**Hand-over note: motorised microscope stage, after the visit to the probing and fibre laboratory**

The customer inspects small opaque chips and lines up probes and fibres by hand, which is slow and shaky. They want a motorised XYZ positioning stage with its own reflected-light camera microscope, as one bench set. We would sell about 30 sets a year.

What it must do:
- Travel 20 mm on each axis, and cross that travel within a second.
- Move in steps of 0.1 µm, as seen on the camera.
- The sample must not turn or tilt as it moves.
- Carry 50 g. Users bolt probe and fibre holders to the moving table.
- Take pieces of slide, and if possible a whole 76 × 26 mm slide.
- Find its own position after switching on. If power fails, the sample must not rise: the objective works only 0.3 mm above it.

What it must fit:
- Their objectives: 40×, infinity corrected, RMS thread (20.32 mm × 36 per inch), 45 mm parfocal, 22 mm barrel.
- Their camera lens: 50 mm, C-mount (flange distance 17.5 mm), 49 mm long, M27 × 0.5 filter thread.
- Their USB camera board, 24 mm square.
- Supply at 5 V throughout, about 13 W in normal running. The bench units give 3 A; small loads may use USB.

Limits, without cables and with the microscope at its working height:
- 260 mm wide, 170 mm deep and 310 mm high, since it stands under a shelf. The controller may stand behind it.
- 7 kg at most, because one person carries it between benches.

It lives indoors on an ordinary laboratory bench at room temperature.

The maker is a small instrument workshop that builds each set by hand. There is no money for moulds or dies, and one fitter does all the assembly with hand tools.

# The design

**What the loads really are**

The payload is small. With about 20 g for platform, ball carriers and rods, the moving weight is 0.07 kg × 9.81 = 0.69 N. The hard demands are a 0.1 µm step, a sample that never tilts, and an objective 0.3 mm above it. Play matters more than strength.

**Three cranks on one platform**

Three stacked slides are the obvious layout. The lowest would carry the other two with their motors, and cables would have to move. I choose an orthogonal delta instead: three fixed motors, square to each other, each swing a crank, and each crank pushes one common platform. Nothing electrical moves with the sample.

With one rod per axis the platform could turn. Each crank therefore drives two parallel rods 17.5 mm apart, and the three pairs leave only translation.

The crank is 15 mm long, the rods are 76 mm between ball centres, and the swing is −45° to +57°. That gives 23 mm through the middle. At the far corner the rods lean 17 and 10 mm sideways, and the reach falls to 15 sin 57° − (76 − √(76² − 17² − 10²)) = 10 mm from centre. A 20 mm cube just remains. A 13 mm crank would give 13 × 1.55 = 20 mm through the middle and less in the corners.

**Ball joints without play**

Each rod is a 2 mm brass tube with a 90° cone in each end, riding on a 2 mm steel ball. Stretched EPDM rings hold each joint shut with about 2.4 N. The Z rods stand 17.5 mm behind the platform's centre, so the weight tips the platform. One Y rod is then pulled with 0.69 × 17.5 / 17.5 = 0.69 N, well below the preload.

**Motors and position sensing**

At 15 mm the weight asks 0.69 × 15 = 10 N mm. A NEMA 17 stepper, 0.42 N m at 1.0 A, gives 0.42/√2 × 0.77 = 0.23 N m at 0.77 A. The surplus buys stiffness. Even so, 50 g set down with the motor in open loop would lower the sample by about 5 µm (0.49 N × 15 mm against 23 N m/rad), so the loop must be closed.

A 21-bit sensor on the shaft's end would resolve 94 mm / 2²¹ = 45 nm at the crank, only two counts in a step. Instead, each crank carries a fan with 17 magnets at 5.9° pitch, their poles alternating. Every 11.8° is a full turn to the sensor, so one count is 1.5 nm.

At 5 V the coil and bridge take 0.77 A × 5 ohm = 3.9 V. At 180°/s the motor generates 0.9 V. Leaving out the coil's inductance, that just fits, and the full swing takes 0.57 s at that speed.

The crank sits directly on the shaft, without gears and their backlash. Two M2.5 screws press on the shaft's flat and run in a trapped steel nut. The motor's own bearings carry everything. A steel pin in the crank runs in an arc pocket of the bracket, and the pocket's ends are the homing stops.

**Holding the stage still**

The three brackets meet on one printed base, with dowels. Hanging the stage from one bracket would leave the whole weight bending a single printed plate. The Z bracket therefore sits on a steel foot and the Y bracket on a steel riser, two seats square to each other. A tie bar joins both to a steel block of 106 × 65 × 60 mm. At 3.2 kg the block is the heaviest piece, and the 7 kg limit keeps it from growing much.

**Folding the microscope under 310 mm**

With the camera above the beam splitter, the housing would end at 243 mm, lens and mounts would add 67.5 mm, and plate and camera about 11 mm: 321 mm in all. I put the camera on the side port and the lamp on top. Pointing forward, the camera would break the depth limit; pointing right, it stays within the stand's width.

The head rests by its objective on a ledge in the arm. The arm slides on a 20 mm post for coarse focus and is clamped by a wing knob; the stage does the fine focus. From the lens's shoulder to the camera board, the ring, mount and plate add up to 4.5 + 7.5 + 5.5 = 17.5 mm.

**Making thirty sets**

Brackets, base, cranks, platform, arm and housing are printed in PETG. Each gets a flat face for the bed. Brass inserts take the screws of base, encoders and ball carriers. Dowel holes and shaft bores are drilled or reamed, and the two ball seats of each carrier are milled in one set-up. The steel stand is sawn from bright bar, then milled and drilled. The threaded optical rings are turned in aluminium. Nothing needs a mould or die.

Motors, encoder modules, magnets, balls, rubber rings, lamp optics and bridge modules are bought.

**Wiring**

Each motor has a four-core cable to the controller behind the block. The encoders share one bus through a small junction board. The stop switch cuts all three drives.

**Assembly and service**

Each motor goes on its bracket, the brackets on the base, and the steel foot on the Z bracket. The stage is then bolted to the tie bar and the riser. The Y crank comes after this, because its fan covers the riser's screws. Then come the rods, with their rubber rings at the cranks, and the platform with the other rings. The carriers' seats end short of their grooves, so a ring can be changed with the carrier screwed down. The microscope head is built separately and lowered into the arm.

**Check against the brief**

- Travel 20 mm: met, with 23 mm through the middle and a 20 mm cube in the corners. For the upper part of Z the arm must first be raised.
- Full travel in a second: to be tested. The voltage margin is thin.
- Step of 0.1 µm: to be tested. It is 68 counts, but joint friction decides. On the camera it is 0.1 × 40 × 50 / 200 = 1 µm, for an objective made for a 200 mm tube lens; whether that shows depends on the pixel size, which we don't have. Absolute accuracy will be far worse, as PETG grows about 3 µm per kelvin over 50 mm.
- No turning: to be tested. The linkage itself allows none, but unequal rods or ball spacings would tilt the sample slightly.
- Payload 50 g: met on torque, and on preload with the load near the table's centre; a holder that reaches far out is to be tested. Two holes for M3 on each of three platform faces take holders.
- Whole slide: partly met. It lies front to back only, clearing a rod by 1.4 mm; crosswise the rod hits it.
- Homing: not shown yet. There are stops at both ends, but the sensor's field there is unmeasured. Z goes first, downwards.
- Power failure: missed by up to 0.12 mm. Motor detent should hold a slide, and a full payload may sink, away from the objective. But the rotor may first settle by half a 0.9° step, which can lift the sample by 15 mm × 0.0079 = 0.12 mm, less than the 0.3 mm gap. The Z crank needs a spring that pulls it towards its lower stop, over the whole swing, with more than the detent torque, so that even an empty table sinks; that torque has to be measured, and the spring takes as much from the Z motor's 0.23 N m. The model that follows doesn't have this spring, and it can't be released until the spring is in.
- Objective, lens and camera: met by the threads and the 17.5 mm stack, but for one open point on the objective's barrel. The sensor stands 0.8 mm in front of its board, which the lens's focus ring takes up. The arm's ledge needs a barrel that steps down to 20.4 mm, 35 mm below its shoulder; the customer must confirm this.
- Supply: met. The drives take 3 × 0.77² × 5 = 8.9 W, and the total is about 13 W. At peak current the bench unit gives about 2.8 of its 3 A at standstill; in motion, sine drive at full duty draws at most 3 × 0.94 + 0.1 = 2.9 A.
- Size: met, at 232 × 143 × 273 mm with a small sample, over the moving parts at their extremes. A whole slide run fully forward reaches 75 + 12.6 = 87.6 mm in front of the stage's centre. The steel pedestal under the riser, which is the rearmost piece, is therefore only 43 mm deep and ends 81 mm behind that centre: 87.6 + 81 = 169 mm. A pedestal 50 mm deep would make it 176 mm, over the limit.
- Mass: met, at 6.1 kg.
- Room temperature: to be tested. Each motor, screwed to its bracket, gives off 0.77² × 4.5 = 2.7 W, and PETG softens near 80 °C.

Weak spots that stay open:
- Only the controller's upper limit for Z, set by the user, keeps a driven sample out of the objective. The Z crank must get an adjustable upper stop.
- With the knob loose, 0.05 mm of bore play over 28.8 mm lets the objective nod 0.05 × 85 / 28.8 = 0.15 mm, half its working distance. The sample must be lowered first. Whether a warning is enough is still to be asked of the customer.
- At its stops, the sensor looks 3.8° past the last magnet's centre. The field there needs measuring; if it is below the chip's 30 mT, the fan needs more magnets.

design.py (build123d, millimetres) builds the pieces and their assembly, and ends with product, the parts list, where each made piece names the folder of its shop programs. Its other words: bodies: what moves as one, the first standing still; joins: how the copies of a body hold; joints: a tree, each at 0 in the pose drawn; after: joints that move first; holds_by: the pair that keeps a setting, or hand, or load; stops: copies that meet at the end of a range; loops: pins that close a linkage; springs: their two ends; cables: drawn only; order: each copy with the way it comes from, and how far; show: about six seconds of the product at work; comes_out: pulls right out; beside: lies by the product; in_place: wound, tied or threaded where it sits; yearly: how many are made in a year; spec: the ratings, loads, sizes and flows of such a product; drives: what moves each axis; tools: tool points with their payload. Part 1 of 3:

FILE: design.py
"""An orthogonal delta stage on three closed-loop steppers, under a camera microscope."""

from itertools import permutations
from math import asin, atan2, cos, degrees, hypot, radians, sin, tan

from build123d import *


UP = (Align.CENTER, Align.CENTER, Align.MIN)
DOWN = (Align.CENTER, Align.CENTER, Align.MAX)
CUT = Mode.SUBTRACT
LEAD_IN = 0.4
GLUE_PLAY, PRINT_PLAY, SNUG = 0.1, 0.3, 0.04  # in a drilled or turned seat; in a seat left as printed; a plug's grip
CLEAR = {2: 2.2, 2.2: 2.5, 2.5: 2.8, 3: 3.4, 4: 4.5, 5: 5.5, 6: 6.6}  # clearance holes
PITCH = {2.5: 0.45, 3: 0.5, 4: 0.7, 5: 0.8}
TAP_ROOM, DRILL_POINT = 2, 0.6  # pitches drilled under a thread; a drill's cone by its radius
DOWEL_FIT, REAM_STOCK, REAM_ROOM = 0.02, 0.2, 1  # a dowel's grip in one piece and play in the other; left for the reamer; drilled on under it
PILOT = {2.2: 1.9, 2.9: 2.5}  # pilot holes for thread-forming screws
SINK = {2: (4.1, 2), 3: (5.9, 3), 5: (9.5, 5.5)}  # counterbores for socket heads
INSERT = {2: 4, 3: 5.7}  # lengths of the heat-set inserts, which take a hole of d + 1

# Linkage. A drive's frame stands on its motor's face: z along the shaft, y along the crank, x along the rods.
STAGE_Z = 76
CRANK_R = 15
ROD_L = 76  # between ball centres
REACH = ROD_L / 2  # shaft and platform centre lie so far to either side of the stage's centre
SHAFT_RISE = 5.5
MOTOR_FACE = 19
PAIR = 17.5
PAIR_Z = REACH - MOTOR_FACE
# The cranks' stops give 23 mm of travel, and the linkage is clear with the three at any angles between them
HOME, FAR = -45, 57
MID_SWING = (HOME + FAR) / 2  # here the middle magnet stands over the sensor, so that the loop is closed from stop to stop
BALL_D = 2
ROD_D, ROD_BORE = 2, 1
CUP_ANGLE, CUP_MOUTH = 90, 1.6  # the ball bears on a 1.4 circle, clear of bore and mouth
TIP_D, TIP_L = 1.7, 0.4  # the tapered tip clears the carrier at 72 degrees, in the corners of the travel
CUP_APEX = BALL_D / 2 / sin(radians(CUP_ANGLE / 2))
CUP_DEPTH = CUP_MOUTH / 2 / tan(radians(CUP_ANGLE / 2))
ROD_END = CUP_APEX - CUP_DEPTH
TUBE_L = ROD_L - 2 * ROD_END
CARRIER_L, CARRIER_W, CARRIER_H = 21, 6, 5
BALL_PROUD, BALL_GLUE = 0.8, 0.03
RIDGE_W, RIDGE_H, RIDGE_FLANK = 0.8, 0.7, 30  # cradles each ball almost to its equator, beside the rod's swing
RIDGE_FOOT = RIDGE_W / 2 + RIDGE_H * tan(radians(RIDGE_FLANK))
CARRIER_X = -BALL_PROUD - CARRIER_W / 2
CARRIER_SCREWS = 10
GROOVE_W, GROOVE_DEPTH, GROOVE_R = 1.3, 0.7, 0.8
SEAT_L, SEAT_DROP = 15.6, 1  # a carrier's seat ends short of the grooves, so that a band slips over the carrier's end
LIP_L, LIP_W, LIP_H, REBATE_L, REBATE_R = 14, 1.1, 0.8, 18, 1  # the seat's lip squares the carrier by a milled rebate
BAND_W, BAND_T = 1, 0.6
COLLAR_D, COLLAR_FLATS, COLLAR_L, COLLAR_AT, COLLAR_NOTCH = 5.6, 4, 3.5, 13.5, 2
# The table takes small samples. What overhangs it ends at its left edge, beside which the upper Y rod rises as Z goes down:
# a whole 76 x 26 slide lies along y only, centred under the objective, and there clears the rod by 1.4
PLATFORM, TABLE_RISE = 20, 1
TABLE = PLATFORM / 2 + TABLE_RISE
TOOL_HOLES, TOOL_HOLE_D = 12, 2.5

# NEMA 17 motor
MOTOR_W, MOTOR_L, MOTOR_SCREWS = 42.3, 48, 31
PILOT_D, PILOT_H = 22, 2
SHAFT_D, SHAFT_L, SHAFT_FLAT = 5, 25, 2
FRONT_CAP, REAR_CAP, CAP_CORNER, STACK_CORNER = 8.5, 9.5, 4, 6
STACK_L = MOTOR_L - FRONT_CAP - REAR_CAP
STACK_Z = -FRONT_CAP - STACK_L / 2
YOKE_R, SHOE_R, BORE_R, POLE_W, AIR_GAP = 18.7, 14.4, 13, 4, 0.1
ROTOR_TEETH, ROTOR_MAGNET = 50, 2
BEARING_D, BEARING_W, BEARING_RACE = 16, 5, 8.5  # 625
FRONT_BEARING, REAR_BEARING = -5.5, -46
SOCKET_Z, SOCKET_OUT = -43.5, 25.5

# Crank
HUB_R, HUB_Z0, HUB_Z1, CRANK_TOP = 7, 8.5, 25, 29
CRANK_BORE, HUB_BLEND, HUB_WALL, FAN_BLEND = 5.03, 0.6, 3.5, 5
FLANK, FLANK_ANGLE = 6.2, 39  # the hub's flat flank lies along the rods when they come closest, at home
SPACER_D, SPACER_BORE, SPACER_L = 8, 5.2, HUB_Z0 - FRONT_BEARING - BEARING_W  # between the front bearing's inner ring and the hub: it sets the magnets' height
FAN_R, FAN_LEDGE_R, FAN_HALF, FAN_TOP = 29.8, 31.5, 49, 14.5
WINDOW_R0, WINDOW_R1, SPOKE, FAN_SIDE = 12, 25.5, 4, 3.2
MAGNETS, MAGNET_PITCH, MAGNET_R, MAGNET_D, MAGNET_L = 17, 5.9, 30.5, 3, 4
MAGNET_Z = FAN_TOP - MAGNET_L
SENSOR_Z = MAGNET_Z - 0.9  # past the ends of the N52 magnets, where their field turns with 39 to 75 mT, and with 33 at either stop; the chip needs 30
HUB_SCREWS = (12, 21)
# Both hub screws run in one steel nut, trapped beside the shaft's flat behind 2.8 of wall. At 0.2 N m a tip presses with 400 N, and the nut
# on the wall with 14 MPa; the motor's peak torque needs 150 N a tip
HUB_NUT_X, HUB_NUT_T, HUB_NUT_W, HUB_NUT_END = -4.2, 2, 5, 2.5
HUB_NUT_Z0, HUB_NUT_Z1 = HUB_SCREWS[0] - HUB_NUT_END, HUB_SCREWS[1] + HUB_NUT_END
STOP_R, PIN_D, PIN_L = 13, 2, 10  # homing pin and dowels
PIN_EYE, PIN_TOP, POCKET_DEPTH = 1.5, FAN_TOP - 0.6, 4  # the homing pin stops under an eye in the spoke
SEAT_Y = CRANK_R - CARRIER_H / 2

# Brackets and base
BRACKET_T, WEB_T, BRACKET_HALF, STRIP_X, NOOK_R = 7, 2.5, 21, -9, 1.5
PAD_LOW, PAD_HIGH, PAD_EDGE = -16, 10.5, 4
ROD_RELIEF, ROD_RELIEF_X, CORNER_R, COLLAR_ROOM = 0.8, 34, 4.5, 3.6  # room for the inner rod, its collar and its band, with all three cranks at home
BASE_SCREWS, BASE_MID = 18, -3
ENCODER_Y, ENCODER_SCREWS, ENCODER_NOTCH = -33.5, 10, -12.5
ENCODER_W, ENCODER_L, ENCODER_T, ENCODER_TOP = 16, 26, 1.5, 15.5
CHIP_L, CHIP_W, CHIP_H, CHIP_SPAN, CHIP_PITCH, CHIP_ROOM = 5, 4.4, 1.1, 6.4, 0.65, 0.8  # TSSOP-16, and the room round its leads
FOOT_HOLES, FOOT_PINS, FOOT_PIN_D = [(x, -26) for x in (-17, -3)], [(x, -26) for x in (-11, 4.5)], 3
EAR_HOLES = ((-15.3, 25.5), (-25.5, -28.3))

# Stand
BLOCK_X, BLOCK_Y, BLOCK_L, BLOCK_W, BLOCK_H = 54, -27, 106, 65, 60
BLOCK_BACK = BLOCK_Y + BLOCK_W
EDGE, BLOCK_EDGE = 0.5, 1
PEDESTAL_X, PEDESTAL_T, PEDESTAL_L, PEDESTAL_H = -38.5, 22, 43, 50  # the rearmost piece: with a whole slide run fully forward, the set is 169 deep
RISER_T, RISER_L, RISER_TOP = 9, 22, STAGE_Z + MOTOR_FACE  # the pedestal rises between the Y motor and its encoder, up to their bracket
BAR_X, BAR_L, BAR_T, BAR_H, BAR_Z = PEDESTAL_X + PEDESTAL_T, 115, 12, 20, 15  # the tie bar stays under the Z encoder's screws
BAR_END_SCREWS, BAR_SCREWS, BAR_DOWELS = 12, (61, 86), (69, 94)
FOOT_L, FOOT_T, FOOT_H, FOOT_LOW = 33, 21, 40, 6  # a millimetre or more clear of the Y and Z motors
FOOT_STEP, FOOT_STEP_Z = 12.5, 25  # under and in front of the Z encoder
FOOT_SCREWS, FOOT_DOWELS = (-9, 7.5), (-2, 14.5)
DOWEL_D, DOWEL_L = 4, 16
TAP_DEPTH, FOOT_TAP = 10, 8
POST_X, POST_D, POST_Z, POST_L = 126.5, 20, 29, 153
AXIS_X, AXIS_Y = 41.5, BLOCK_Y - POST_D / 2  # the optical axis
SADDLE_L, SADDLE_H, SADDLE_EAR, SADDLE_FRONT, SADDLE_GAP = 71, 25, 12.5, 24, 0.5
SADDLE_SCREWS, SADDLE_SCREW_Z = 56, 50

# Arm, about the optical axis
ARM_Z, ARM_LOW, ARM_HIGH, ARM_W = 135, 20.5, 30, 30
ARM_SPAN = POST_X - AXIS_X
ARM_NOSE, ARM_CHEEK, ARM_TAIL, ARM_SLIT = -21, -9, 14.5, 2
FLUTES, FLUTE_PITCH, FLUTE_W, FLUTE_DEPTH = 59, 1.75, 1.2, 0.15
CLAMP_PLAY = 0.05  # both clamps are bored: with the knob loose, the objective nods 0.15, half its working distance
CLAMP_Z, NOSE_SCREW_X, KNOB_X = 15, -17, ARM_SPAN - 14.5
NOSE_SEAT, NOSE_WASHER_D, NOSE_WASHER_T = 7, 7, 0.5  # sunk until the whole washer bears: 12 MPa with the M3 screw at 0.2 N m
NOSE_NUT_Y, NOSE_NUT_W, NOSE_NUT_H = -4, 5.5, 1.8  # DIN 562
KNOB_R, KNOB_HUB, KNOB_WING, KNOB_ANGLE = 21.5, 9, 10, 132
KNOB_SEAT = 5  # under the bolt's head, so that its tip passes the nut
BOLT_D, NUT_AF, NUT_H, BOLT_HEAD, WASHER_D, WASHER_T = 6, 10, 3, 4, 12, 1.6  # M6, with a thin nut
NUT_Y, NUT_SLOT = -9.8, 3.5  # for ISO 4035, far out in its jaw, where the wall to the post's bore bears a hand's torque on the knob

# Microscope head
OBJECTIVE_D, OBJECTIVE_L, PARFOCAL, SLEEVE_D = 22, 44.7, 45, 20.4
BARREL_L = 35  # the barrel's end stands on a ledge in the arm
SLIDE_T, CHIP_T = 1, 0.4
RMS_D, RMS_PITCH, RMS_L = 20.32, 0.706, 4.5  # RMS objective thread
HEAD_Z, HEAD_W, CAP_H, HOUSING_H, BEAM_D = 172, 30, 10, 51, 16
ARM_LEDGE = HEAD_Z - BARREL_L - ARM_Z
PORT_Z = HEAD_Z + CAP_H + HOUSING_H / 2
HEAD_TOP = HEAD_Z + 2 * CAP_H + HOUSING_H
CAP_SCREWS, CAP_SINK, CAP_BORE, CAP_SEAT = 23, 1.4, 24, 6
PORT_SCREWS = (25, 33)
SPLITTER, SPLITTER_T = 25, 1
FLANGE_W, FLANGE_H, FLANGE_T = 35, 39, 6.5
FILTER_D, FILTER_PITCH, FILTER_L, FILTER_RELIEF, FILTER_SEAT = 27, 0.5, 3.5, 1.5, 5  # M27 x 0.5 filter thread
FILTER_RING_D, FILTER_BORE, RING_EDGE = 29, 22, 0.3
LENS_D, LENS_L = 30, 49
C_MOUNT_D, C_MOUNT_PITCH, C_MOUNT_L = 25.4, 0.794, 3.8  # C-mount; the board lies its flange distance, 17.5, behind the lens, whose focus ring takes up the sensor's height
C_RING_L, C_SPIGOT_D, C_SPIGOT_L = 4.5, 28, 5
LENS_X = HEAD_W / 2 + FLANGE_T
MOUNT_X, MOUNT_BOSS, MOUNT_T = LENS_X + LENS_L + C_RING_L, 3, 4.5
MOUNT_SCREWS = ((0, 21), (-15.5, -12), (15.5, -12))
PLATE_X, PLATE_W, PLATE_T, PLATE_LOW, PLATE_TOP = MOUNT_X + MOUNT_BOSS + MOUNT_T, 39, 5.5, -16, 34
SHELF_L, SHELF_W, SHELF_H, PLUG_X, PLUG_D = 19.5, 20, 8, 9, 12  # GX12 socket
PANEL_T, PANEL_NUT_AF, PANEL_NUT_H = 3, 14, 2.5  # its M12 x 1 nut
CAMERA_BOARD, CAMERA_SCREWS, CAMERA_T = 24, 19, 1.2
LAMP_D, LAMP_H, LAMP_NECK_D, LAMP_NECK = 26, 19, 23, (4.5, 6.5)
# The LED's die lies 13.1 behind the collector (f = 15, back focus 9.6), which images it four times enlarged in the objective's pupil: Koehler light
LAMP_BORE, LAMP_ROOF, LAMP_SPIGOT, COLLECTOR_SEAT = 16.5, 3, 5.8, 5.5
COLLECTOR_D, COLLECTOR_EDGE, COLLECTOR_CROWN = 18, 3, 5.2
LED_D, LED_BOARD, LED_DIE = 16, 1.2, 3.2
LAMP_SCREWS, LAMP_TAP, LAMP_WIRE_D, LAMP_WIRE_Z = 21, 6.3, 3, 8.3
SINK_L, SINK_X, SINK_H, SINK_BASE, FINS, FIN_T, FIN_PITCH = 53, -14.5, 10, 2.5, 11, 1.2, 3.2
SINK_W = (FINS - 1) * FIN_PITCH + FIN_T
SINK_Z, SINK_POCKET = HEAD_TOP + LAMP_H, 5
RING_D, RING_BOARD_D, RING_BORE, RING_T, RING_LEAN, RING_TURN = 34, 32, 18, 4, 17, -51

# Boards
PCB_T = 1.6
XH_PITCH, XH_H, XH_PINS = 2.5, 9.8, 0.5  # JST XH, with its plug in; the pins stand off its middle
TRUNK = ["+3V3", "GND", "SCK", "MOSI", "MISO", "CS_X", "CS_Y", "CS_Z"]
JUNCTION_W, JUNCTION_L, JUNCTION_X, JUNCTION_ROWS, JUNCTION_TRUNK = 22, 30, -1, (7.5, 0, -7.5), 13
JUNCTION_HOLES, JUNCTION_HOLE_D = ((-8.5, -12.8), (8.5, -12.8)), 1.6
JUNCTION_TURN, JUNCTION_ROLL, JUNCTION_LEAN = -5.5, 16.5, 11
CONTROLLER_L, CONTROLLER_W, CONTROLLER_SCREWS = 96, 66, (88, 58)
MOTOR_SOCKETS, TRUNK_SOCKET, POWER_TERMINAL = ((-27, -27), (-5, -27), (17, -27)), (-42.5, 8), (42, -14)
BRIDGE_Y, BRIDGE_L, BRIDGE_W, BRIDGE_ROWS, HEADER_H = -11, 20.3, 15.2, 12.7, 2.5
TRAY_AT, TRAY_WALL, TRAY_H, TRAY_BOSS = (120, 100), 2, 11, 10
BOARD_Z = TRAY_BOSS + PCB_T


def polar(r, angle):
    return r * cos(radians(angle)), r * sin(radians(angle))


def square(a, b=None):
    """The corners of a pattern a by b."""
    return [(i * a / 2, j * (b or a) / 2) for i in (-1, 1) for j in (-1, 1)]


def both(a):
    return -a / 2, a / 2


def octagon(corner):
    """A motor's outline."""
    with BuildSketch(mode=Mode.PRIVATE) as s:
        Rectangle(MOTOR_W, MOTOR_W)
        chamfer(s.vertices(), corner)
    return s.sketch


def fan(r, half):
    """A sector about -y."""
    with BuildSketch(mode=Mode.PRIVATE) as s:
        with BuildLine():
            rim = CenterArc((0, 0), r, -90 - half, 2 * half)
            Polyline(rim @ 1, (0, 0), rim @ 0)
        make_face()
    return s.sketch


def turned(*profile):
    """A solid of revolution about z from (radius, z) points."""
    with BuildPart(mode=Mode.PRIVATE) as p:
        with BuildSketch(Plane.XZ):
            Polygon(*profile, align=None)
        revolve(axis=Axis.Z)
    return p.part


def insert_hole(d, depth):
    """The seat of a heat-set insert, and room under it for the screw's tip."""
    return turned((0, 0), ((d + 1) / 2, 0), ((d + 1) / 2, -INSERT[d]), (CLEAR[d] / 2, -INSERT[d]), (CLEAR[d] / 2, -depth), (0, -depth))


def tapped_hole(d, depth):
    """A blind thread, and the drilled hole that goes on under it."""
    core, drilled = (d - PITCH[d]) / 2, depth + TAP_ROOM * PITCH[d]
    return turned((0, 0), (d / 2, 0), (d / 2, -depth), (core, -depth), (core, -drilled), (0, -drilled - core * DRILL_POINT))


def dowel_hole(d, length):
    """A blind reamed hole that grips half of a dowel, and the drilled hole that goes on under it."""
    r, core, depth = (d - DOWEL_FIT) / 2, (d - REAM_STOCK) / 2, length / 2
    return turned((0, 0), (r, 0), (r, -depth), (core, -depth), (core, -depth - REAM_ROOM), (0, -depth - REAM_ROOM - core * DRILL_POINT))


def seat_lip():
    """The lip along the front of a ball carrier's seat, in the carrier's frame."""
    seat, end = -CARRIER_H / 2, LIP_L / 2
    with BuildPart(mode=Mode.PRIVATE) as p:
        with BuildSketch(Plane.YZ.offset(-BALL_PROUD)):
            Polygon((seat, -end), (seat + LIP_H, LIP_H - end), (seat + LIP_H, end - LIP_H), (seat, end), align=None)
        extrude(amount=-LIP_W)
    return p.part


def band_ways():
    """What is cut from both ends of a ball carrier's seat, in the carrier's frame."""
    seat, start, end = -CARRIER_H / 2, SEAT_L / 2, CARRIER_L / 2 + 1
    with BuildPart(mode=Mode.PRIVATE) as p:
        with BuildSketch(Plane.YZ.offset(CARRIER_X)):
            Polygon((seat, start), (seat, end), (seat - SEAT_DROP, end), (seat - SEAT_DROP, start + SEAT_DROP), align=None)
            mirror(about=Plane.XZ)
        extrude(amount=CARRIER_W, both=True)
    return p.part


def facing(at, way):
    """A place whose z points the given way."""
    return Location(Plane(at, z_dir=way))


# Three-fold places: x along the rods, y along the crank, z along the shaft
TURNS = [Location(Plane((0, 0, 0), x_dir=x, z_dir=z)) for x, z in (((1, 0, 0), (0, -1, 0)), ((0, -1, 0), (0, 0, 1)), ((0, 0, 1), (1, 0, 0)))]
DRIVES = [Pos(0, 0, STAGE_Z) * t * Pos(-REACH, SHAFT_RISE, MOTOR_FACE) for t in TURNS]
PAD_AT = (REACH + BASE_MID, BASE_MID - SHAFT_RISE)  # the middle of the base screws on a bracket
BASE_HOLES = [(PAD_AT[0] + x, PAD_AT[1] + y) for x, y in square(BASE_SCREWS)]
DOWEL_HOLES = [(PAD_AT[0] + x, PAD_AT[1]) for x in both(BASE_SCREWS)]
MAGNET_SEATS = [polar(MAGNET_R, -90 + (i - (MAGNETS - 1) / 2) * MAGNET_PITCH) for i in range(MAGNETS)]
SENSOR = Rot(0, 0, -MID_SWING)
ENCODER_HOLES = [facing((x, ENCODER_Y, BRACKET_T / 2), (0, -1, 0)) for x in both(ENCODER_SCREWS)]
ENCODER_SEATS = [SENSOR * hole for hole in ENCODER_HOLES]
HUB_SEATS = [facing((-HUB_R, 0, z), (-1, 0, 0)) for z in HUB_SCREWS]
CARRIER_SEATS = [facing((CARRIER_X, -CARRIER_H / 2, z), (0, 1, 0)) for z in both(CARRIER_SCREWS)]
ON_CRANK = Pos(0, CRANK_R, PAIR_Z)
ON_PLATFORM = Pos(ROD_L, CRANK_R, PAIR_Z) * Rot(0, 0, 180)
PLATFORM_AT = (REACH, -REACH, STAGE_Z + REACH)
LUG_Y = CRANK_R + SHAFT_RISE - REACH  # the rods pass so far from the platform's centre
LUGS = [t * Pos(0, LUG_Y) * Rot(0, 0, 180) for t in TURNS]


# ---------------------------------------------------------------- Stage, made


def make_base():
    """A core with three pads, one for each bracket."""
    side, mid = PAD_HIGH - PAD_LOW, (PAD_HIGH + PAD_LOW) / 2
    with BuildPart() as p:
        with Locations(*[t * Pos(mid, mid, PAD_LOW) for t in TURNS]):
            Box(side, side, MOTOR_FACE - PAD_LOW, align=UP)
        with Locations(*[t * Pos(BASE_MID, BASE_MID, MOTOR_FACE) for t in TURNS]):
            with Locations(*square(BASE_SCREWS)):
                add(insert_hole(3, 7.5), mode=CUT)
            with Locations(*[(x, 0) for x in both(BASE_SCREWS)]):
                Cylinder((PIN_D + GLUE_PLAY) / 2, PIN_L / 2, align=DOWN, mode=CUT)
        with Locations(*[t * Pos(PAD_HIGH, PAD_HIGH, MOTOR_FACE) for t in TURNS]):  # room for a collar, with all three cranks at home
            Sphere(COLLAR_ROOM, mode=CUT)
    return p.part


def bracket(outline):
    """The plate between a motor and the base, with the crank's stop pocket and the encoder's seat."""
    top, low, end = PAD_EDGE, PAD_LOW - SHAFT_RISE, REACH + PAD_HIGH - 0.5
    lobe, corner_screw = ENCODER_W / 2 + 0.5, BASE_HOLES[3]
    seat = [(x, ENCODER_Y / cos(radians(MID_SWING)) - x * tan(radians(MID_SWING))) for x in (ENCODER_NOTCH, lobe)]  # square to the sensor's radius
    with BuildPart(mode=Mode.PRIVATE) as p:
        with BuildSketch() as plan:
            Polygon(*outline, (ENCODER_NOTCH - 1, ENCODER_Y), *seat, (lobe, low), (end, low), (end, top - ROD_RELIEF), (corner_screw[0] - SINK[3][0] / 2, top - ROD_RELIEF), (ROD_RELIEF_X, top), (BRACKET_HALF, top),
                    (BRACKET_HALF, BRACKET_HALF - CAP_CORNER), (BRACKET_HALF - CAP_CORNER, BRACKET_HALF), (STRIP_X, BRACKET_HALF), align=None)
            fillet(plan.vertices().group_by(Axis.X)[-1], CORNER_R)
            with Locations((lobe, low)):  # clears the next motor's corner
                Circle(NOOK_R, mode=CUT)
        extrude(amount=BRACKET_T)
        with Locations((STRIP_X, top, WEB_T)):  # room for the swinging ball carrier
            Box(MOTOR_W, MOTOR_W, BRACKET_T, align=Align.MIN, mode=CUT)
        with Locations((0, 0, 0)):
            add(turned((0, 0), (PILOT_D / 2 + 0.1 + LEAD_IN, 0), (PILOT_D / 2 + 0.1, LEAD_IN), (PILOT_D / 2 + 0.1, BRACKET_T), (0, BRACKET_T)), mode=CUT)
        with BuildSketch(Plane.XY.offset(BRACKET_T)):  # the stop pin's pocket, whose ends are the crank's stops
            add(fan(PILOT_D, (FAR - HOME) / 2), rotation=-MID_SWING)
            offset(amount=PIN_D / 2 + 0.02)
            Circle(STOP_R + 1.6, mode=Mode.INTERSECT)
        extrude(amount=-POCKET_DEPTH, mode=CUT)
        with Locations(*[(x, y, BRACKET_T) for x, y in square(MOTOR_SCREWS)[:3] + BASE_HOLES]):
            CounterBoreHole(CLEAR[3] / 2, SINK[3][0] / 2, SINK[3][1])
        with Locations((corner_screw[0] - SINK[3][0] / 2, corner_screw[1], BRACKET_T)):  # this counterbore opens into the corner
            Box(2 * SINK[3][0], SINK[3][0], SINK[3][1], align=(Align.MIN, Align.MIN, Align.MAX), mode=CUT)
        with Locations(square(MOTOR_SCREWS)[3]):
            Hole(CLEAR[3] / 2)
        with Locations(*DOWEL_HOLES):
            Hole((PIN_D + GLUE_PLAY) / 2)
        with Locations((PAD_AT[0] + 4, PAD_AT[1], BRACKET_T)):  # a spare hole
            CounterSinkHole(1.3, 2, counter_sink_angle=90)
        with Locations(*ENCODER_SEATS):
            add(insert_hole(2, 4.8), mode=CUT)
        with Locations(SENSOR * Pos(0, ENCODER_Y, SENSOR_Z)):  # room for the encoder chip's leads and their solder
            Box(CHIP_L + CHIP_ROOM, CHIP_H + PRINT_PLAY, CHIP_SPAN + 2 * CHIP_ROOM, align=(Align.CENTER, Align.MIN, Align.CENTER), mode=CUT)
    return p.part


def make_motor_bracket():
    """The bracket of the Y and Z drives; its lobe is screwed to the steel: the Y drive's lies on the pedestal, the Z drive's is dowelled to the stage's foot."""
    with BuildPart() as p:
        add(bracket([(-BRACKET_HALF, BRACKET_HALF), (-BRACKET_HALF, ENCODER_Y + 2), (2 - BRACKET_HALF, ENCODER_Y)]))
        with Locations(*[(x, y, BRACKET_T) for x, y in FOOT_HOLES]):
            CounterBoreHole(CLEAR[3] / 2, SINK[3][0] / 2, SINK[3][1])
        with Locations(*FOOT_PINS):
            Hole((FOOT_PIN_D + DOWEL_FIT) / 2)
    return p.part


def make_eared_bracket():
    """The bracket of the X drive has two ears, for mounting the stage in other ways."""
    ear, flare = 29.5, -29.7
    with BuildPart() as p:
        add(bracket([(STRIP_X, ear), (-BRACKET_HALF, ear), (-BRACKET_HALF, -11.5), (flare, -23.5), (flare, ENCODER_Y)]))
        with Locations(*[(x, y, BRACKET_T) for x, y in EAR_HOLES]):
            CounterSinkHole(1.3, 1.8, counter_sink_angle=90)
    return p.part


def make_crank():
    """Hub, arm and the fan that carries the encoder's magnets."""
    back, front, root = CARRIER_X - CARRIER_W / 2, -BALL_PROUD, HUB_R - 0.1
    neck = (FLANK - front * cos(radians(FLANK_ANGLE))) / sin(radians(FLANK_ANGLE))
    with BuildPart() as p:
        with BuildSketch(Plane.XY.offset(HUB_Z0)):
            Circle(HUB_R)
            with Locations(Rot(0, 0, FLANK_ANGLE) * Pos(FLANK, 0)):
                Rectangle(HUB_R, 2 * HUB_R, align=(Align.MIN, Align.CENTER), mode=CUT)
            Polygon((0, 0), polar(FLANK, FLANK_ANGLE), (front, neck), (front, SEAT_Y), (back, SEAT_Y), (-HUB_R, HUB_R), (-HUB_R, -HUB_WALL), polar(HUB_R, 235), align=None)
        extrude(amount=CRANK_TOP - HUB_Z0)
        with BuildSketch(Plane.YZ):  # the arm rises above the hub
            Polygon((-HUB_R, HUB_Z1), (3, HUB_Z1), (8, CRANK_TOP), (-HUB_R, CRANK_TOP), align=None)
        extrude(amount=HUB_R, both=True, mode=CUT)
        rim = [e for e in p.edges() if e.bounding_box().min.Z > HUB_Z1 - 0.1 and e.bounding_box().size.Y > 0.1 and e.center().Y < neck]
        fillet(rim, HUB_BLEND)
        with Locations(ON_CRANK):
            add(seat_lip())
            add(band_ways(), mode=CUT)
        with BuildPart():  # the fan's face and both its flanks blend into the hub
            with BuildSketch(Plane.XZ) as section:
                Polygon((0, HUB_Z0), (FAN_LEDGE_R, HUB_Z0), (FAN_LEDGE_R, MAGNET_Z), (FAN_R, MAGNET_Z), (FAN_R, FAN_TOP - LEAD_IN), (FAN_R - LEAD_IN, FAN_TOP),
                        (root, FAN_TOP), (root, HUB_SCREWS[1]), (0, HUB_SCREWS[1]), align=None)
                fillet(section.vertices().sort_by_distance((root, FAN_TOP))[0], FAN_BLEND)
            revolve(axis=Axis.Z)
            with BuildSketch() as sector:
                add(fan(2 * FAN_R, FAN_HALF))
                add(fan(root - 0.1, 85))
                fillet(sector.vertices().group_by(Axis.Y)[-3], FAN_BLEND)
            extrude(amount=HUB_Z1, mode=Mode.INTERSECT)
        with BuildSketch() as windows:
            with Locations((0, -FAN_SIDE / sin(radians(FAN_HALF)))):
                add(fan(FAN_R, FAN_HALF))
            Circle(WINDOW_R1, mode=Mode.INTERSECT)
            Circle(WINDOW_R0, mode=CUT)
            Rectangle(SPOKE, 2 * FAN_R, mode=CUT)
            fillet(windows.vertices(), 2.4)
        extrude(amount=HUB_Z1, mode=CUT)
        with Locations(*[(x, y, MAGNET_Z) for x, y in MAGNET_SEATS]):
            Cylinder((MAGNET_D + GLUE_PLAY) / 2, MAGNET_L, align=UP, mode=CUT)
        with Locations((0, -STOP_R, PIN_TOP)):
            Cylinder((PIN_D + GLUE_PLAY) / 2, PIN_L, align=DOWN, mode=CUT)
            Cylinder(PIN_EYE / 2, FAN_TOP - PIN_TOP, align=UP, mode=CUT)
        add(turned((0, HUB_Z0), (CRANK_BORE / 2 + LEAD_IN, HUB_Z0), (CRANK_BORE / 2, HUB_Z0 + LEAD_IN), (CRANK_BORE / 2, CRANK_TOP), (0, CRANK_TOP)), mode=CUT)
        with Locations((HUB_NUT_X, 0, HUB_Z0)):  # the nut slides in from the motor's side, up to the slot's end
            Box(HUB_NUT_T + PRINT_PLAY, HUB_NUT_W + PRINT_PLAY, HUB_NUT_Z1 - HUB_Z0, align=(Align.MIN, Align.CENTER, Align.MIN), mode=CUT)
        with Locations(*HUB_SEATS):
            Cylinder(CLEAR[2.5] / 2, HUB_R, align=DOWN, mode=CUT)
        with Locations(*[ON_CRANK * s for s in CARRIER_SEATS]):
            add(insert_hole(2, 5.8), mode=CUT)
    return p.part


def make_hub_nut():
    """A steel strip with the threads of both hub screws, in the crank's frame."""
    with BuildPart() as p:
        with Locations((HUB_NUT_X, 0, HUB_NUT_Z0)):
            Box(HUB_NUT_T, HUB_NUT_W, HUB_NUT_Z1 - HUB_NUT_Z0, align=(Align.MIN, Align.CENTER, Align.MIN))
        with Locations(*HUB_SEATS):
            Hole(2.5 / 2)
    return p.part


def make_ball_carrier():
    """Holds two balls in the ridge of its +x face; the bands lie in the rounded grooves round its ends."""
    with BuildPart() as p:
        with BuildSketch():
            with Locations((CARRIER_X, 0)):
                Rectangle(CARRIER_W, CARRIER_H)
            Polygon((-BALL_PROUD, -RIDGE_FOOT), (RIDGE_H - BALL_PROUD, -RIDGE_W / 2), (RIDGE_H - BALL_PROUD, RIDGE_W / 2), (-BALL_PROUD, RIDGE_FOOT), align=None)
        extrude(amount=CARRIER_L / 2, both=True)
        with BuildSketch(*[Plane.XY.offset(z) for z in both(PAIR)]):
            with Locations((CARRIER_X, 0)):
                Rectangle(CARRIER_W, CARRIER_H)
            with Locations((CARRIER_X + GROOVE_DEPTH, 0)):
                RectangleRounded(CARRIER_W, CARRIER_H - 2 * GROOVE_DEPTH, GROOVE_R, mode=CUT)
        extrude(amount=GROOVE_W / 2, both=True, mode=CUT)
        with BuildSketch(Plane.YZ.offset(-BALL_PROUD)):  # the rebate for the seat's lip
            with Locations((-CARRIER_H / 2, 0)):
                SlotOverall(REBATE_L, 2 * REBATE_R, rotation=90)
        extrude(amount=-LIP_W, mode=CUT)
        with Locations(*[s * Pos(0, 0, CARRIER_H) for s in CARRIER_SEATS]):
            CounterBoreHole(CLEAR[2] / 2, SINK[2][0] / 2, SINK[2][1])
        with Locations(*[(BALL_GLUE, 0, z) for z in both(PAIR)]):
            Sphere(BALL_D / 2 + BALL_GLUE, mode=CUT)
    return p.part


def make_rod():
    """Brass tube; the balls run in its chamfered bore."""
    cone = (CUP_MOUTH - ROD_BORE) / 2 / tan(radians(CUP_ANGLE / 2))
    end = [(ROD_BORE / 2, cone), (CUP_MOUTH / 2, 0), (TIP_D / 2, 0), (ROD_D / 2, TIP_L)]
    with BuildPart() as p:
        with BuildSketch(Plane.XZ):
            Polygon(*end, *[(r, TUBE_L - z) for r, z in end[::-1]], align=None)
        revolve(axis=Axis.Z)
    return p.part


def make_collar():
    """Glued on the rod; the band's two strands pass through its notches."""
    with BuildPart() as p:
        Cylinder(COLLAR_D / 2, COLLAR_L, align=UP)
        chamfer(p.edges().filter_by(GeomType.CIRCLE), LEAD_IN)
        Box(COLLAR_FLATS, COLLAR_D + 1, COLLAR_L, align=UP, mode=Mode.INTERSECT)
        Hole((ROD_D + GLUE_PLAY) / 2)
        with Locations(*[(0, y) for y in both(2 * COLLAR_NOTCH + 1)]):
            Box(GROOVE_W, 1, COLLAR_L, align=UP, mode=CUT)
    return p.part


def make_platform():
    """A cube with a lug for each ball carrier, and two tool holes in each free face."""
    rise = -PLATFORM / 2 - LUG_Y - CARRIER_H / 2
    with BuildPart() as p:
        with Locations((0, 0, TABLE)):
            Box(PLATFORM, PLATFORM, PLATFORM + TABLE_RISE, align=DOWN)
        chamfer(p.edges().group_by(Axis.Z)[-1], TABLE_RISE)
        chamfer([e for e in p.edges() if e.center().Z < TABLE_RISE], 0.6)
        with BuildSketch(*[Plane(t) for t in TURNS]):
            with Locations((-CARRIER_X, -PLATFORM / 2)):
                Polygon((-CARRIER_W / 2, -rise), (CARRIER_W / 2, -rise), (CARRIER_W / 2, -1.5), (CARRIER_W / 2 + 1.5, 0), (CARRIER_W / 2 + 1.5, 1),
                        (-CARRIER_W / 2 - 1.5, 1), (-CARRIER_W / 2 - 1.5, 0), (-CARRIER_W / 2, -1.5), align=None)
        extrude(amount=PLATFORM / 2, both=True)
        with Locations(*LUGS):
            add(seat_lip())
            add(band_ways(), mode=CUT)
            with Locations(*CARRIER_SEATS):
                add(insert_hole(2, 5.8), mode=CUT)
        with Locations(*[t * Pos(0, y, face) for t, face in zip(TURNS, (PLATFORM / 2, TABLE, PLATFORM / 2)) for y in both(TOOL_HOLES)]):
            CounterSinkHole(TOOL_HOLE_D / 2, 1.8, 6, counter_sink_angle=90)
    return p.part


# ---------------------------------------------------------------- Stand, made

FOOT = Pos(MOTOR_FACE, BLOCK_BACK, BAR_Z)  # where the Z bracket's face and the tie bar's middle line meet
FOOT_SEATS, FOOT_PIN_SEATS = ([DRIVES[2] * Pos(x, y) for x, y in holes] for holes in (FOOT_HOLES, FOOT_PINS))
PEDESTAL = Pos(PEDESTAL_X, BLOCK_BACK)
RISER_SEATS = [DRIVES[1] * Pos(x, y) for x, y in FOOT_HOLES]
SADDLE_HOLES = [(POST_X + x - BLOCK_X, 0, SADDLE_SCREW_Z) for x in both(SADDLE_SCREWS)]
BAR_HOLES, BAR_DOWEL_HOLES = ([(x - BLOCK_X, BLOCK_W, BAR_Z) for x in row] for row in (BAR_SCREWS, BAR_DOWELS))
PEDESTAL_HOLES = [(0, BAR_T / 2, BAR_Z + z) for z in both(BAR_END_SCREWS)]
NOSE = facing((NOSE_SCREW_X, NOSE_SEAT, CLAMP_Z), (0, 1, 0))


def make_block():
    with BuildPart() as p:
        Box(BLOCK_L, BLOCK_W, BLOCK_H, align=Align.MIN)
        chamfer(p.edges() - p.edges().filter_by(Axis.X), BLOCK_EDGE)
        chamfer(p.edges().filter_by(Axis.X), BLOCK_EDGE)
        with Locations(*[facing(h, (0, -1, 0)) for h in SADDLE_HOLES]):
            add(tapped_hole(4, TAP_DEPTH), mode=CUT)
        with Locations(*[facing(h, (0, 1, 0)) for h in BAR_HOLES]):
            add(tapped_hole(5, TAP_DEPTH), mode=CUT)
        with Locations(*[facing(h, (0, 1, 0)) for h in BAR_DOWEL_HOLES]):
            add(dowel_hole(DOWEL_D, DOWEL_L), mode=CUT)
    return p.part


def make_pedestal():
    """The stand's rear left foot. Its riser carries the Y bracket, so that the stage's weight hangs between two steel seats, square to each other."""
    with BuildPart() as p:
        Box(PEDESTAL_T, PEDESTAL_L, PEDESTAL_H, align=Align.MIN)
        with Locations((PEDESTAL_T, 0)):
            Box(RISER_T, RISER_L, RISER_TOP, align=(Align.MAX, Align.MIN, Align.MIN))
        with Locations(*[PEDESTAL.inverse() * s for s in RISER_SEATS]):
            add(tapped_hole(3, FOOT_TAP), mode=CUT)
        with Locations(*[facing(h, (-1, 0, 0)) for h in PEDESTAL_HOLES]):
            CounterBoreHole(CLEAR[5] / 2, SINK[5][0] / 2, SINK[5][1])
    return p.part


def make_tie_bar():
    """Joins pedestal and block, and carries the stage; two pairs of dowels square the stage's foot to the block."""
    with BuildPart() as p:
        Box(BAR_L, BAR_T, BAR_H, align=(Align.MIN, Align.MIN, Align.CENTER))
        with Locations(*[facing((0, BAR_T / 2, z), (-1, 0, 0)) for z in both(BAR_END_SCREWS)]):
            add(tapped_hole(5, TAP_DEPTH), mode=CUT)
        with Locations(*[facing((x - BAR_X, BAR_T, 0), (0, 1, 0)) for x in BAR_SCREWS]):
            Hole(CLEAR[5] / 2)
        with Locations(*[facing((x - BAR_X, BAR_T, 0), (0, 1, 0)) for x in FOOT_SCREWS]):
            Hole(CLEAR[4] / 2)
        with Locations(*[facing((x - BAR_X, BAR_T, 0), (0, 1, 0)) for x in FOOT_DOWELS + BAR_DOWELS]):
            Hole((DOWEL_D + DOWEL_FIT) / 2)
    return p.part


def make_stage_foot():
    """A steel step in the corner between the Y and Z motors, clear of both: its end carries the Z bracket, and its back lies on the tie bar."""
    with BuildPart() as p:
        with Locations((0, 0, FOOT_LOW - BAR_Z)):
            Box(FOOT_L, FOOT_T, FOOT_H, align=(Align.MAX, Align.MAX, Align.MIN))
        with Locations((0, 0, FOOT_STEP_Z - BAR_Z)):
            Box(FOOT_L, FOOT_STEP, FOOT_H, align=(Align.MAX, Align.MAX, Align.MIN), mode=CUT)
        with Locations(*[FOOT.inverse() * s for s in FOOT_SEATS]):
            add(tapped_hole(3, FOOT_TAP), mode=CUT)
        with Locations(*[FOOT.inverse() * s for s in FOOT_PIN_SEATS]):
            add(dowel_hole(FOOT_PIN_D, PIN_L), mode=CUT)
        with Locations(*[facing((x - MOTOR_FACE, 0, 0), (0, 1, 0)) for x in FOOT_SCREWS]):
            add(tapped_hole(4, TAP_DEPTH), mode=CUT)
        with Locations(*[facing((x - MOTOR_FACE, 0, 0), (0, 1, 0)) for x in FOOT_DOWELS]):
            add(dowel_hole(DOWEL_D, DOWEL_L), mode=CUT)
    return p.part


def make_post():
    with BuildPart() as p:
        Cylinder(POST_D / 2, POST_L, align=UP)
        chamfer(p.edges().filter_by(GeomType.CIRCLE), EDGE)
    return p.part


def make_saddle():
    """Squeezes the post against the block: its ears stand clear of the block's face, y = 0, and seat on it before the screws can overstrain it."""
    half = SADDLE_L / 2
    side = [(half, -SADDLE_GAP), (half, -SADDLE_EAR), (20, -SADDLE_EAR), (8, -SADDLE_FRONT)]
    with BuildPart() as p:
        with BuildSketch() as plan:
            Polygon(*[(-x, y) for x, y in side], *side[::-1], align=None)
            fillet([v for v in plan.vertices() if abs(v.X) < half - 1], 3)
            with Locations((0, -POST_D / 2)):
                Circle(POST_D / 2, mode=CUT)
                Rectangle(POST_D, POST_D, align=(Align.CENTER, Align.MIN), mode=CUT)
        extrude(amount=-SADDLE_H)
        chamfer([e for e in p.edges().filter_by(Axis.Y).group_by(Axis.Z)[0] if abs(e.center().X) > half - 1], 10)
        with Locations(*[facing((x, -SADDLE_EAR, SADDLE_SCREW_Z - BLOCK_H), (0, -1, 0)) for x in both(SADDLE_SCREWS)]):
            Hole(CLEAR[4] / 2)
    return p.part


def make_arm():
    """Two slit clamps, one on the post and one on the objective, with a window between them; both long sides are finely fluted."""
    half, tail, slot = ARM_W / 2, ARM_SPAN + ARM_TAIL, (NUT_AF + PRINT_PLAY) / 2
    eaves = CLAMP_Z + slot * tan(radians(30))
    side = [(ARM_NOSE, 7.5), (ARM_CHEEK, half), (tail - 4.5, half), (tail, half - 4.5)]
    flutes = [ARM_CHEEK + (i + 0.7) * FLUTE_PITCH for i in range(FLUTES)]
    sleeve = (SLEEVE_D + PRINT_PLAY) / 2
    with BuildPart() as p:
        with BuildSketch() as plan:
            Polygon(*[(x, -y) for x, y in side], *side[::-1], align=None)
            fillet(plan.vertices().group_by(Axis.X)[0], 4)
            with Locations((ARM_SPAN / 2 - 2, 0)):
                SlotOverall(48, 14, mode=CUT)
            with Locations((ARM_NOSE / 2, 0), (ARM_SPAN - 12, 0)):
                Rectangle(-ARM_NOSE, ARM_SLIT, mode=CUT)
            fillet([v for v in plan.vertices().group_by(Axis.X)[0] if abs(v.Y) < ARM_SLIT], 1)
            with Locations(*[(x, -half) for x in flutes], *[(x, half) for x in flutes if abs(x - KNOB_X) > (WASHER_D + FLUTE_W) / 2]):  # the knob's washer lies on a plain face
                Polygon((-FLUTE_W / 2, 0), (0, -FLUTE_DEPTH), (FLUTE_W / 2, 0), (0, FLUTE_DEPTH), align=None, mode=CUT)
        extrude(amount=ARM_HIGH)
        with BuildSketch(Plane.XZ):  # the top sweeps up to the post
            with BuildLine():
                sweep_up = TangentArc((41, ARM_LOW), (64.5, ARM_HIGH), tangent=(1, 0))
                Polyline(sweep_up @ 1, (ARM_NOSE, ARM_HIGH), (ARM_NOSE, ARM_LOW), sweep_up @ 0)
            make_face()
        extrude(amount=half, both=True, mode=CUT)
        r = (POST_D + CLAMP_PLAY) / 2
        with Locations((ARM_SPAN, 0)):
            add(turned((0, 0), (r + 0.6, 0), (r, 0.6), (r, ARM_HIGH - 0.6), (r + 0.6, ARM_HIGH), (0, ARM_HIGH)), mode=CUT)
        r = (OBJECTIVE_D + CLAMP_PLAY) / 2  # the ledge carries the head, and the clamp keeps it from turning
        add(turned((0, 0), (sleeve + LEAD_IN, 0), (sleeve, LEAD_IN), (sleeve, ARM_LEDGE), (r, ARM_LEDGE), (r, ARM_LOW - 0.6), (r + 0.6, ARM_LOW), (0, ARM_LOW)), mode=CUT)
        with Locations(NOSE):
            Hole(CLEAR[3] / 2)
            Cylinder(NOSE_WASHER_D / 2 + PRINT_PLAY, half, align=UP, mode=CUT)
        with Locations((NOSE_SCREW_X, NOSE_NUT_Y, 0)):  # the nose nut goes in from below, up to the slot's end
            Box(NOSE_NUT_W + PRINT_PLAY, NOSE_NUT_H + PRINT_PLAY, CLAMP_Z + NOSE_NUT_W / 2, align=(Align.CENTER, Align.MAX, Align.MIN), mode=CUT)
        with BuildSketch(Plane.XZ.offset(-NUT_Y)):  # the clamp nut goes in from below, up to a gable
            with Locations((KNOB_X, 0)):
                Polygon((-slot, 0), (slot, 0), (slot, eaves), (0, eaves + slot), (-slot, eaves), align=None)
        extrude(amount=NUT_SLOT, mode=CUT)
        with Locations(facing((KNOB_X, half, CLAMP_Z), (0, 1, 0))):
            Hole(CLEAR[BOLT_D] / 2)
    return p.part


def make_wing_knob():
    """Three wings round the head of the clamp bolt."""
    with BuildPart() as p:
        with BuildSketch() as wings:
            Circle(KNOB_HUB + 1)
            with PolarLocations(KNOB_R / 2, 3):
                RectangleRounded(KNOB_R, KNOB_WING, 1.2)
            fillet([v for v in wings.vertices() if Vector(v).length < KNOB_HUB + 2], 2)
        extrude(amount=4)
        Cylinder(KNOB_HUB, KNOB_SEAT + BOLT_HEAD, align=UP)
        Hole(CLEAR[BOLT_D] / 2)
        with BuildSketch(Plane.XY.offset(KNOB_SEAT)):
            RegularPolygon((NUT_AF + PRINT_PLAY) / 2, 6, major_radius=False)
        extrude(amount=BOLT_HEAD, mode=CUT)
    return p.part


# ---------------------------------------------------------------- Microscope head, made


def make_housing_cap():
    """Closes the housing at either end; its bore takes the objective ring or the lamp barrel."""
    r = (CAP_BORE + PRINT_PLAY) / 2
    with BuildPart() as p:
        Box(HEAD_W, HEAD_W, CAP_H, align=UP)
        chamfer(p.edges().filter_by(Axis.Z), 0.6)
        add(turned((0, 0), (BEAM_D / 2, 0), (BEAM_D / 2, CAP_H - CAP_SEAT), (r, CAP_H - CAP_SEAT), (r, CAP_H - LEAD_IN), (r + LEAD_IN, CAP_H), (0, CAP_H)), mode=CUT)
        with Locations(*[(x, y, CAP_H) for x, y in square(CAP_SCREWS)]):
            CounterBoreHole(CLEAR[2.2] / 2, 2.3, CAP_SINK)
    return p.part


def make_housing_front():
    """Half of the beam splitter's housing, with four ports and the glass's slot."""
    with BuildPart() as p:
        Box(HEAD_W, HEAD_W / 2, HOUSING_H, align=(Align.CENTER, Align.MAX, Align.CENTER))
        chamfer(p.edges().filter_by(Axis.Z), 0.3)
        Cylinder(BEAM_D / 2, HOUSING_H, mode=CUT)
        Cylinder(BEAM_D / 2, HEAD_W, rotation=(0, 90, 0), mode=CUT)
        Box(SPLITTER + PRINT_PLAY, SPLITTER + PRINT_PLAY, SPLITTER_T + PRINT_PLAY, rotation=(0, -45, 0), mode=CUT)
        with Locations(*[facing((x, -CAP_SCREWS / 2, z), (0, 0, z)) for x, z in square(CAP_SCREWS, HOUSING_H)]):
            Cylinder(PILOT[2.2] / 2, 6, align=DOWN, mode=CUT)
        with Locations(*[facing((x, -PORT_SCREWS[0] / 2, z), (x, 0, 0)) for x, z in square(HEAD_W, PORT_SCREWS[1])]):
            Cylinder(PILOT[2.2] / 2, 7.5, align=DOWN, mode=CUT)
    return p.part


def make_housing_back():
    with BuildPart() as p:
        add(mirror(make_housing_front(), Plane.XZ, mode=Mode.PRIVATE))
    return p.part


def make_objective_ring():
    """Gives the lower cap its RMS thread."""
    with BuildPart() as p:
        Cylinder(CAP_BORE / 2, CAP_SEAT, align=UP)
        chamfer(p.edges().filter_by(GeomType.CIRCLE), RING_EDGE)
        Hole(RMS_D / 2)
    return p.part

def make_lens_flange():
    r = (FILTER_RING_D + PRINT_PLAY) / 2
    with BuildPart() as p:
        with BuildSketch():
            RectangleRounded(FLANGE_W, FLANGE_H, 2)
        extrude(amount=FLANGE_T)
        chamfer(p.edges().group_by(Axis.Z)[-1], 0.5)
        add(turned((0, 0), (BEAM_D / 2, 0), (BEAM_D / 2, FLANGE_T - FILTER_SEAT), (r, FLANGE_T - FILTER_SEAT), (r, FLANGE_T - 0.3), (r + 0.3, FLANGE_T), (0, FLANGE_T)), mode=CUT)
        with Locations(*square(*PORT_SCREWS)):
            Hole(CLEAR[2.2] / 2)
    return p.part


def make_filter_ring():
    """Sits in the flange and screws into the lens's filter thread."""
    r, out, bore = FILTER_D / 2, FILTER_RING_D / 2, FILTER_BORE / 2
    with BuildPart() as p:
        with BuildSketch(Plane.XZ):
            Polygon((bore, -FILTER_SEAT), (out - RING_EDGE, -FILTER_SEAT), (out, RING_EDGE - FILTER_SEAT), (out, 0), (r - 0.5, 0), (r - 0.5, FILTER_RELIEF), (r, FILTER_RELIEF),
                    (r, FILTER_L - RING_EDGE), (r - RING_EDGE, FILTER_L), (bore, FILTER_L), align=None)
        revolve(axis=Axis.Z)
    return p.part


def make_mount_ring():
    """The camera's knurled C-mount ring."""
    r, spigot, end = LENS_D / 2, C_SPIGOT_D / 2, C_RING_L + C_SPIGOT_L
    with BuildPart() as p:
        with BuildSketch(Plane.XZ):
            Polygon((C_MOUNT_D / 2, 0), (r - RING_EDGE, 0), (r, RING_EDGE), (r, C_RING_L), (spigot, C_RING_L), (spigot, end - RING_EDGE),
                    (spigot - RING_EDGE, end), (C_MOUNT_D / 2, end), align=None)
        revolve(axis=Axis.Z)
    return p.part


def make_camera_mount():
    """A three-point plate with a boss for the C-mount ring; z runs toward the camera."""
    half, top, r = PLATE_W / 2, MOUNT_BOSS + MOUNT_T, (C_SPIGOT_D + PRINT_PLAY) / 2
    with BuildPart() as p:
        with BuildSketch(Plane.XY.offset(MOUNT_BOSS)):
            Polygon((-half, PLATE_LOW), (half, PLATE_LOW), (half, 5.5), (3, 25), (-3, 25), (-half, 5.5), align=None)
        extrude(amount=MOUNT_T)
        Cone(LENS_D / 2 + 0.3, -PLATE_LOW - 0.2, MOUNT_BOSS, align=UP)
        add(turned((0, 0), (r + 0.3, 0), (r, 0.3), (r, C_SPIGOT_L + 0.2), (r - 2, C_SPIGOT_L + 0.2), (r - 2, top), (0, top)), mode=CUT)
        with Locations(*[(x, y, top) for x, y in MOUNT_SCREWS]):
            Hole(CLEAR[3] / 2)
            Cylinder(2, 4, align=DOWN, mode=CUT)
    return p.part


def make_camera_plate():
    """Carries the camera board on its back, and the socket on a shelf."""
    with BuildPart() as p:
        with Locations((0, PLATE_LOW)):
            Box(PLATE_W, PLATE_TOP - PLATE_LOW, PLATE_T, align=(Align.CENTER, Align.MIN, Align.MIN))
        chamfer(p.edges().filter_by(Axis.Z), 0.6)
        with Locations((0, PLATE_TOP)):
            Box(SHELF_W, SHELF_H, SHELF_L, align=(Align.CENTER, Align.MAX, Align.MIN))
        with Locations(facing((0, PLATE_TOP, PLUG_X), (0, 1, 0))):
            Cylinder((PLUG_D + PRINT_PLAY) / 2, SHELF_H, align=DOWN, mode=CUT)
        with BuildSketch(Plane.XZ.offset(PANEL_T - PLATE_TOP)):  # the socket's nut slides in from the back
            with Locations((0, PLUG_X)):
                nut = RegularPolygon((PANEL_NUT_AF + PRINT_PLAY) / 2, 6, major_radius=False)
                Rectangle(2 * nut.radius, SHELF_L, align=(Align.CENTER, Align.MIN))
        extrude(amount=PANEL_NUT_H + PRINT_PLAY, mode=CUT)
        with BuildSketch():
            RectangleRounded(13, 13, 2)
        extrude(amount=PLATE_T, mode=CUT)
        with Locations(*MOUNT_SCREWS):
            Cylinder(CLEAR[3] / 2, PLATE_T, align=UP, mode=CUT)
        with Locations(*[(x, y, PLATE_T) for x, y in square(CAMERA_SCREWS)]):
            Cylinder(PILOT[2.2] / 2, PLATE_T, align=DOWN, mode=CUT)
    return p.part


def make_lamp_barrel():
    """Holds the collector lens below and the LED under its roof, which leads the heat to the sink."""
    r, spigot, seat, roof = LAMP_D / 2, CAP_BORE / 2, (COLLECTOR_D + GLUE_PLAY) / 2, LAMP_H - LAMP_ROOF
    foot = -LAMP_SPIGOT
    with BuildPart() as p:
        with BuildSketch(Plane.XZ):
            Polygon((seat, foot), (spigot - RING_EDGE, foot), (spigot, foot + RING_EDGE), (spigot, 0), (r, 0), (r, LAMP_NECK[0]), (LAMP_NECK_D / 2, LAMP_NECK[0]),
                    (LAMP_NECK_D / 2, LAMP_NECK[1]), (r, LAMP_NECK[1]), (r, LAMP_H - RING_EDGE), (r - RING_EDGE, LAMP_H), (0, LAMP_H), (0, roof), (LAMP_BORE / 2, roof),
                    (LAMP_BORE / 2, foot + COLLECTOR_SEAT), (seat, foot + COLLECTOR_SEAT), align=None)
        revolve(axis=Axis.Z)
        with Locations(*[(x, 0, LAMP_H) for x in both(LAMP_SCREWS)]):
            add(tapped_hole(2.5, LAMP_TAP), mode=CUT)
        with Locations(facing((r, 0, LAMP_WIRE_Z), (1, 0, 0))):
            Cylinder(LAMP_WIRE_D / 2, r, align=DOWN, mode=CUT)
    return p.part


def make_heat_sink():
    with BuildPart() as p:
        with BuildSketch(Plane.YZ.offset(SINK_X)):
            Rectangle(SINK_W, SINK_BASE, align=(Align.CENTER, Align.MIN))
            with GridLocations(FIN_PITCH, 0, FINS, 1):
                Rectangle(FIN_T, SINK_H, align=(Align.CENTER, Align.MIN))
        extrude(amount=SINK_L)
        with Locations(*[(x, 0, SINK_H) for x in both(LAMP_SCREWS)]):
            CounterBoreHole(CLEAR[2.5] / 2, SINK_POCKET / 2, SINK_H - SINK_BASE)
    return p.part


def make_ring_holder():
    with BuildPart() as p:
        Cylinder(RING_D / 2, RING_T, align=UP)
        Hole(RING_BORE / 2)
        with Locations((0, 0, RING_T)):
            Cylinder((RING_BOARD_D + PRINT_PLAY) / 2, PCB_T, align=DOWN, mode=CUT)
            with Locations((-RING_D / 2, 0)):  # for the lead
                Box(4, 6, RING_T - 1.2, align=DOWN, mode=CUT)
    return p.part


# ---------------------------------------------------------------- Boards, made


def make_junction_board():
    with BuildPart() as p:
        Box(JUNCTION_W, JUNCTION_L, PCB_T, align=UP)
        with Locations(*JUNCTION_HOLES):
            Hole(JUNCTION_HOLE_D / 2)
    return p.part


def make_controller_board():
    with BuildPart() as p:
        Box(CONTROLLER_L, CONTROLLER_W, PCB_T, align=UP)
        with Locations(*square(*CONTROLLER_SCREWS)):
            Hole(1.6)
    return p.part


def make_controller_tray():
    """An open tray; its rim stays under the plugs."""
    with BuildPart() as p:
        with BuildSketch():
            RectangleRounded(CONTROLLER_L + 2 * TRAY_WALL + 2, CONTROLLER_W + 2 * TRAY_WALL + 2, 4)
        extrude(amount=TRAY_H)
        with BuildSketch(Plane.XY.offset(TRAY_WALL)):
            RectangleRounded(CONTROLLER_L + 2, CONTROLLER_W + 2, 2)
        extrude(amount=TRAY_H, mode=CUT)
        with Locations(*square(*CONTROLLER_SCREWS)):
            Cylinder(3.5, TRAY_BOSS, align=UP)
        with Locations(*[(x, y, TRAY_BOSS) for x, y in square(*CONTROLLER_SCREWS)]):
            Hole(PILOT[2.9] / 2, TRAY_BOSS - 1.2)
    return p.part


# ---------------------------------------------------------------- Stepper motor, bought


def make_motor_front_cap():
    with BuildPart() as p:
        extrude(octagon(CAP_CORNER), -FRONT_CAP)
        Cylinder(PILOT_D / 2, PILOT_H, align=UP)
        with BuildSketch(Plane.XY.offset(-FRONT_CAP)):
            RegularPolygon(YOKE_R + 0.3, 8, major_radius=False, rotation=22.5)
        extrude(amount=FRONT_CAP - 2.5, mode=CUT)
        Cylinder(BEARING_D / 2 + 2.5, 6, align=DOWN)
        Cylinder(BEARING_D / 2, 6, align=DOWN, mode=CUT)
        Hole(4.5)
        with Locations(*square(MOTOR_SCREWS)):
            Hole(1.5)
    return p.part


def make_motor_rear_cap():
    with BuildPart() as p:
        with BuildSketch(Plane.XY.offset(-MOTOR_L)):
            add(octagon(CAP_CORNER))
            with Locations((0, -MOTOR_W / 2)):
                Rectangle(16, 2 * SOCKET_OUT - MOTOR_W)
        extrude(amount=REAR_CAP)
        with BuildSketch(Plane.XY.offset(2 - MOTOR_L)):
            RegularPolygon(YOKE_R + 0.3, 8, major_radius=False, rotation=22.5)
            Circle(BEARING_D / 2 + 2.5, mode=CUT)
            with Locations((0, -MOTOR_W / 2)):
                Rectangle(14, 10)
        extrude(amount=REAR_CAP, mode=CUT)
        with Locations((0, 0, REAR_BEARING - 0.5)):
            Cylinder(BEARING_D / 2, REAR_CAP, align=UP, mode=CUT)
        with Locations((0, 0, REAR_BEARING + BEARING_W)):
            Cylinder(BEARING_D / 2 + 2.5, REAR_CAP, align=UP, mode=CUT)
        Hole(4)
        with Locations(*[facing((x, y, -MOTOR_L), (0, 0, -1)) for x, y in square(MOTOR_SCREWS)]):
            CounterBoreHole(1.6, 3, 3)
    return p.part


def make_motor_stator():
    """A laminated stack with eight toothed poles."""
    with BuildPart() as p:
        with BuildSketch(Plane.XY.offset(STACK_Z)) as stack:
            add(octagon(STACK_CORNER))
            fillet(stack.vertices(), 3)
            RegularPolygon(YOKE_R, 8, major_radius=False, rotation=22.5, mode=CUT)
            with PolarLocations(0, 8):
                add(fan(SHOE_R, 19))
                Rectangle(YOKE_R + 0.5, POLE_W, align=(Align.MIN, Align.CENTER))
            Circle(BORE_R, mode=CUT)
            with Locations(*[Rot(0, 0, 45 * pole + 360 / ROTOR_TEETH * k) * Pos(BORE_R, 0) for pole in range(8) for k in range(-2, 3)]):
                Rectangle(1.2, 0.8, mode=CUT)
            with Locations(*square(MOTOR_SCREWS)):
                Circle(1.6, mode=CUT)
        extrude(amount=STACK_L / 2, both=True)
    return p.part


def make_motor_insulator():
    """An end frame of the stator, with a flange on each pole that keeps its coil in place."""
    with BuildPart() as p:
        with BuildSketch():
            RegularPolygon(YOKE_R + 0.25, 8, major_radius=False, rotation=22.5)
            RegularPolygon(YOKE_R - 0.5, 8, major_radius=False, rotation=22.5, mode=CUT)
            with PolarLocations(SHOE_R + 0.1, 8):
                Rectangle(0.8, 8.5)
        extrude(amount=3.2)
        with PolarLocations((SHOE_R + YOKE_R) / 2, 8):
            Box(YOKE_R - SHOE_R, POLE_W, 0.6, align=UP)
    return p.part


def make_motor_winding():
    """Eight coils, linked at the rear."""
    with BuildPart() as p:
        with BuildSketch(*[Plane(Rot(0, 0, 45 * k) * Pos(0, SHOE_R + 0.6, STACK_Z) * Rot(-90, 0, 0)) for k in range(8)]):
            RectangleRounded(POLE_W + 5.6, STACK_L + 5.6, 3)
            Rectangle(POLE_W + 0.6, STACK_L + 1.2, mode=CUT)
        extrude(amount=YOKE_R - SHOE_R - 1.2)
        with BuildSketch(Plane.XY.offset(STACK_Z - STACK_L / 2 - 2.4)):
            Circle(17)
            Circle(16, mode=CUT)
        extrude(amount=-0.7)
    return p.part
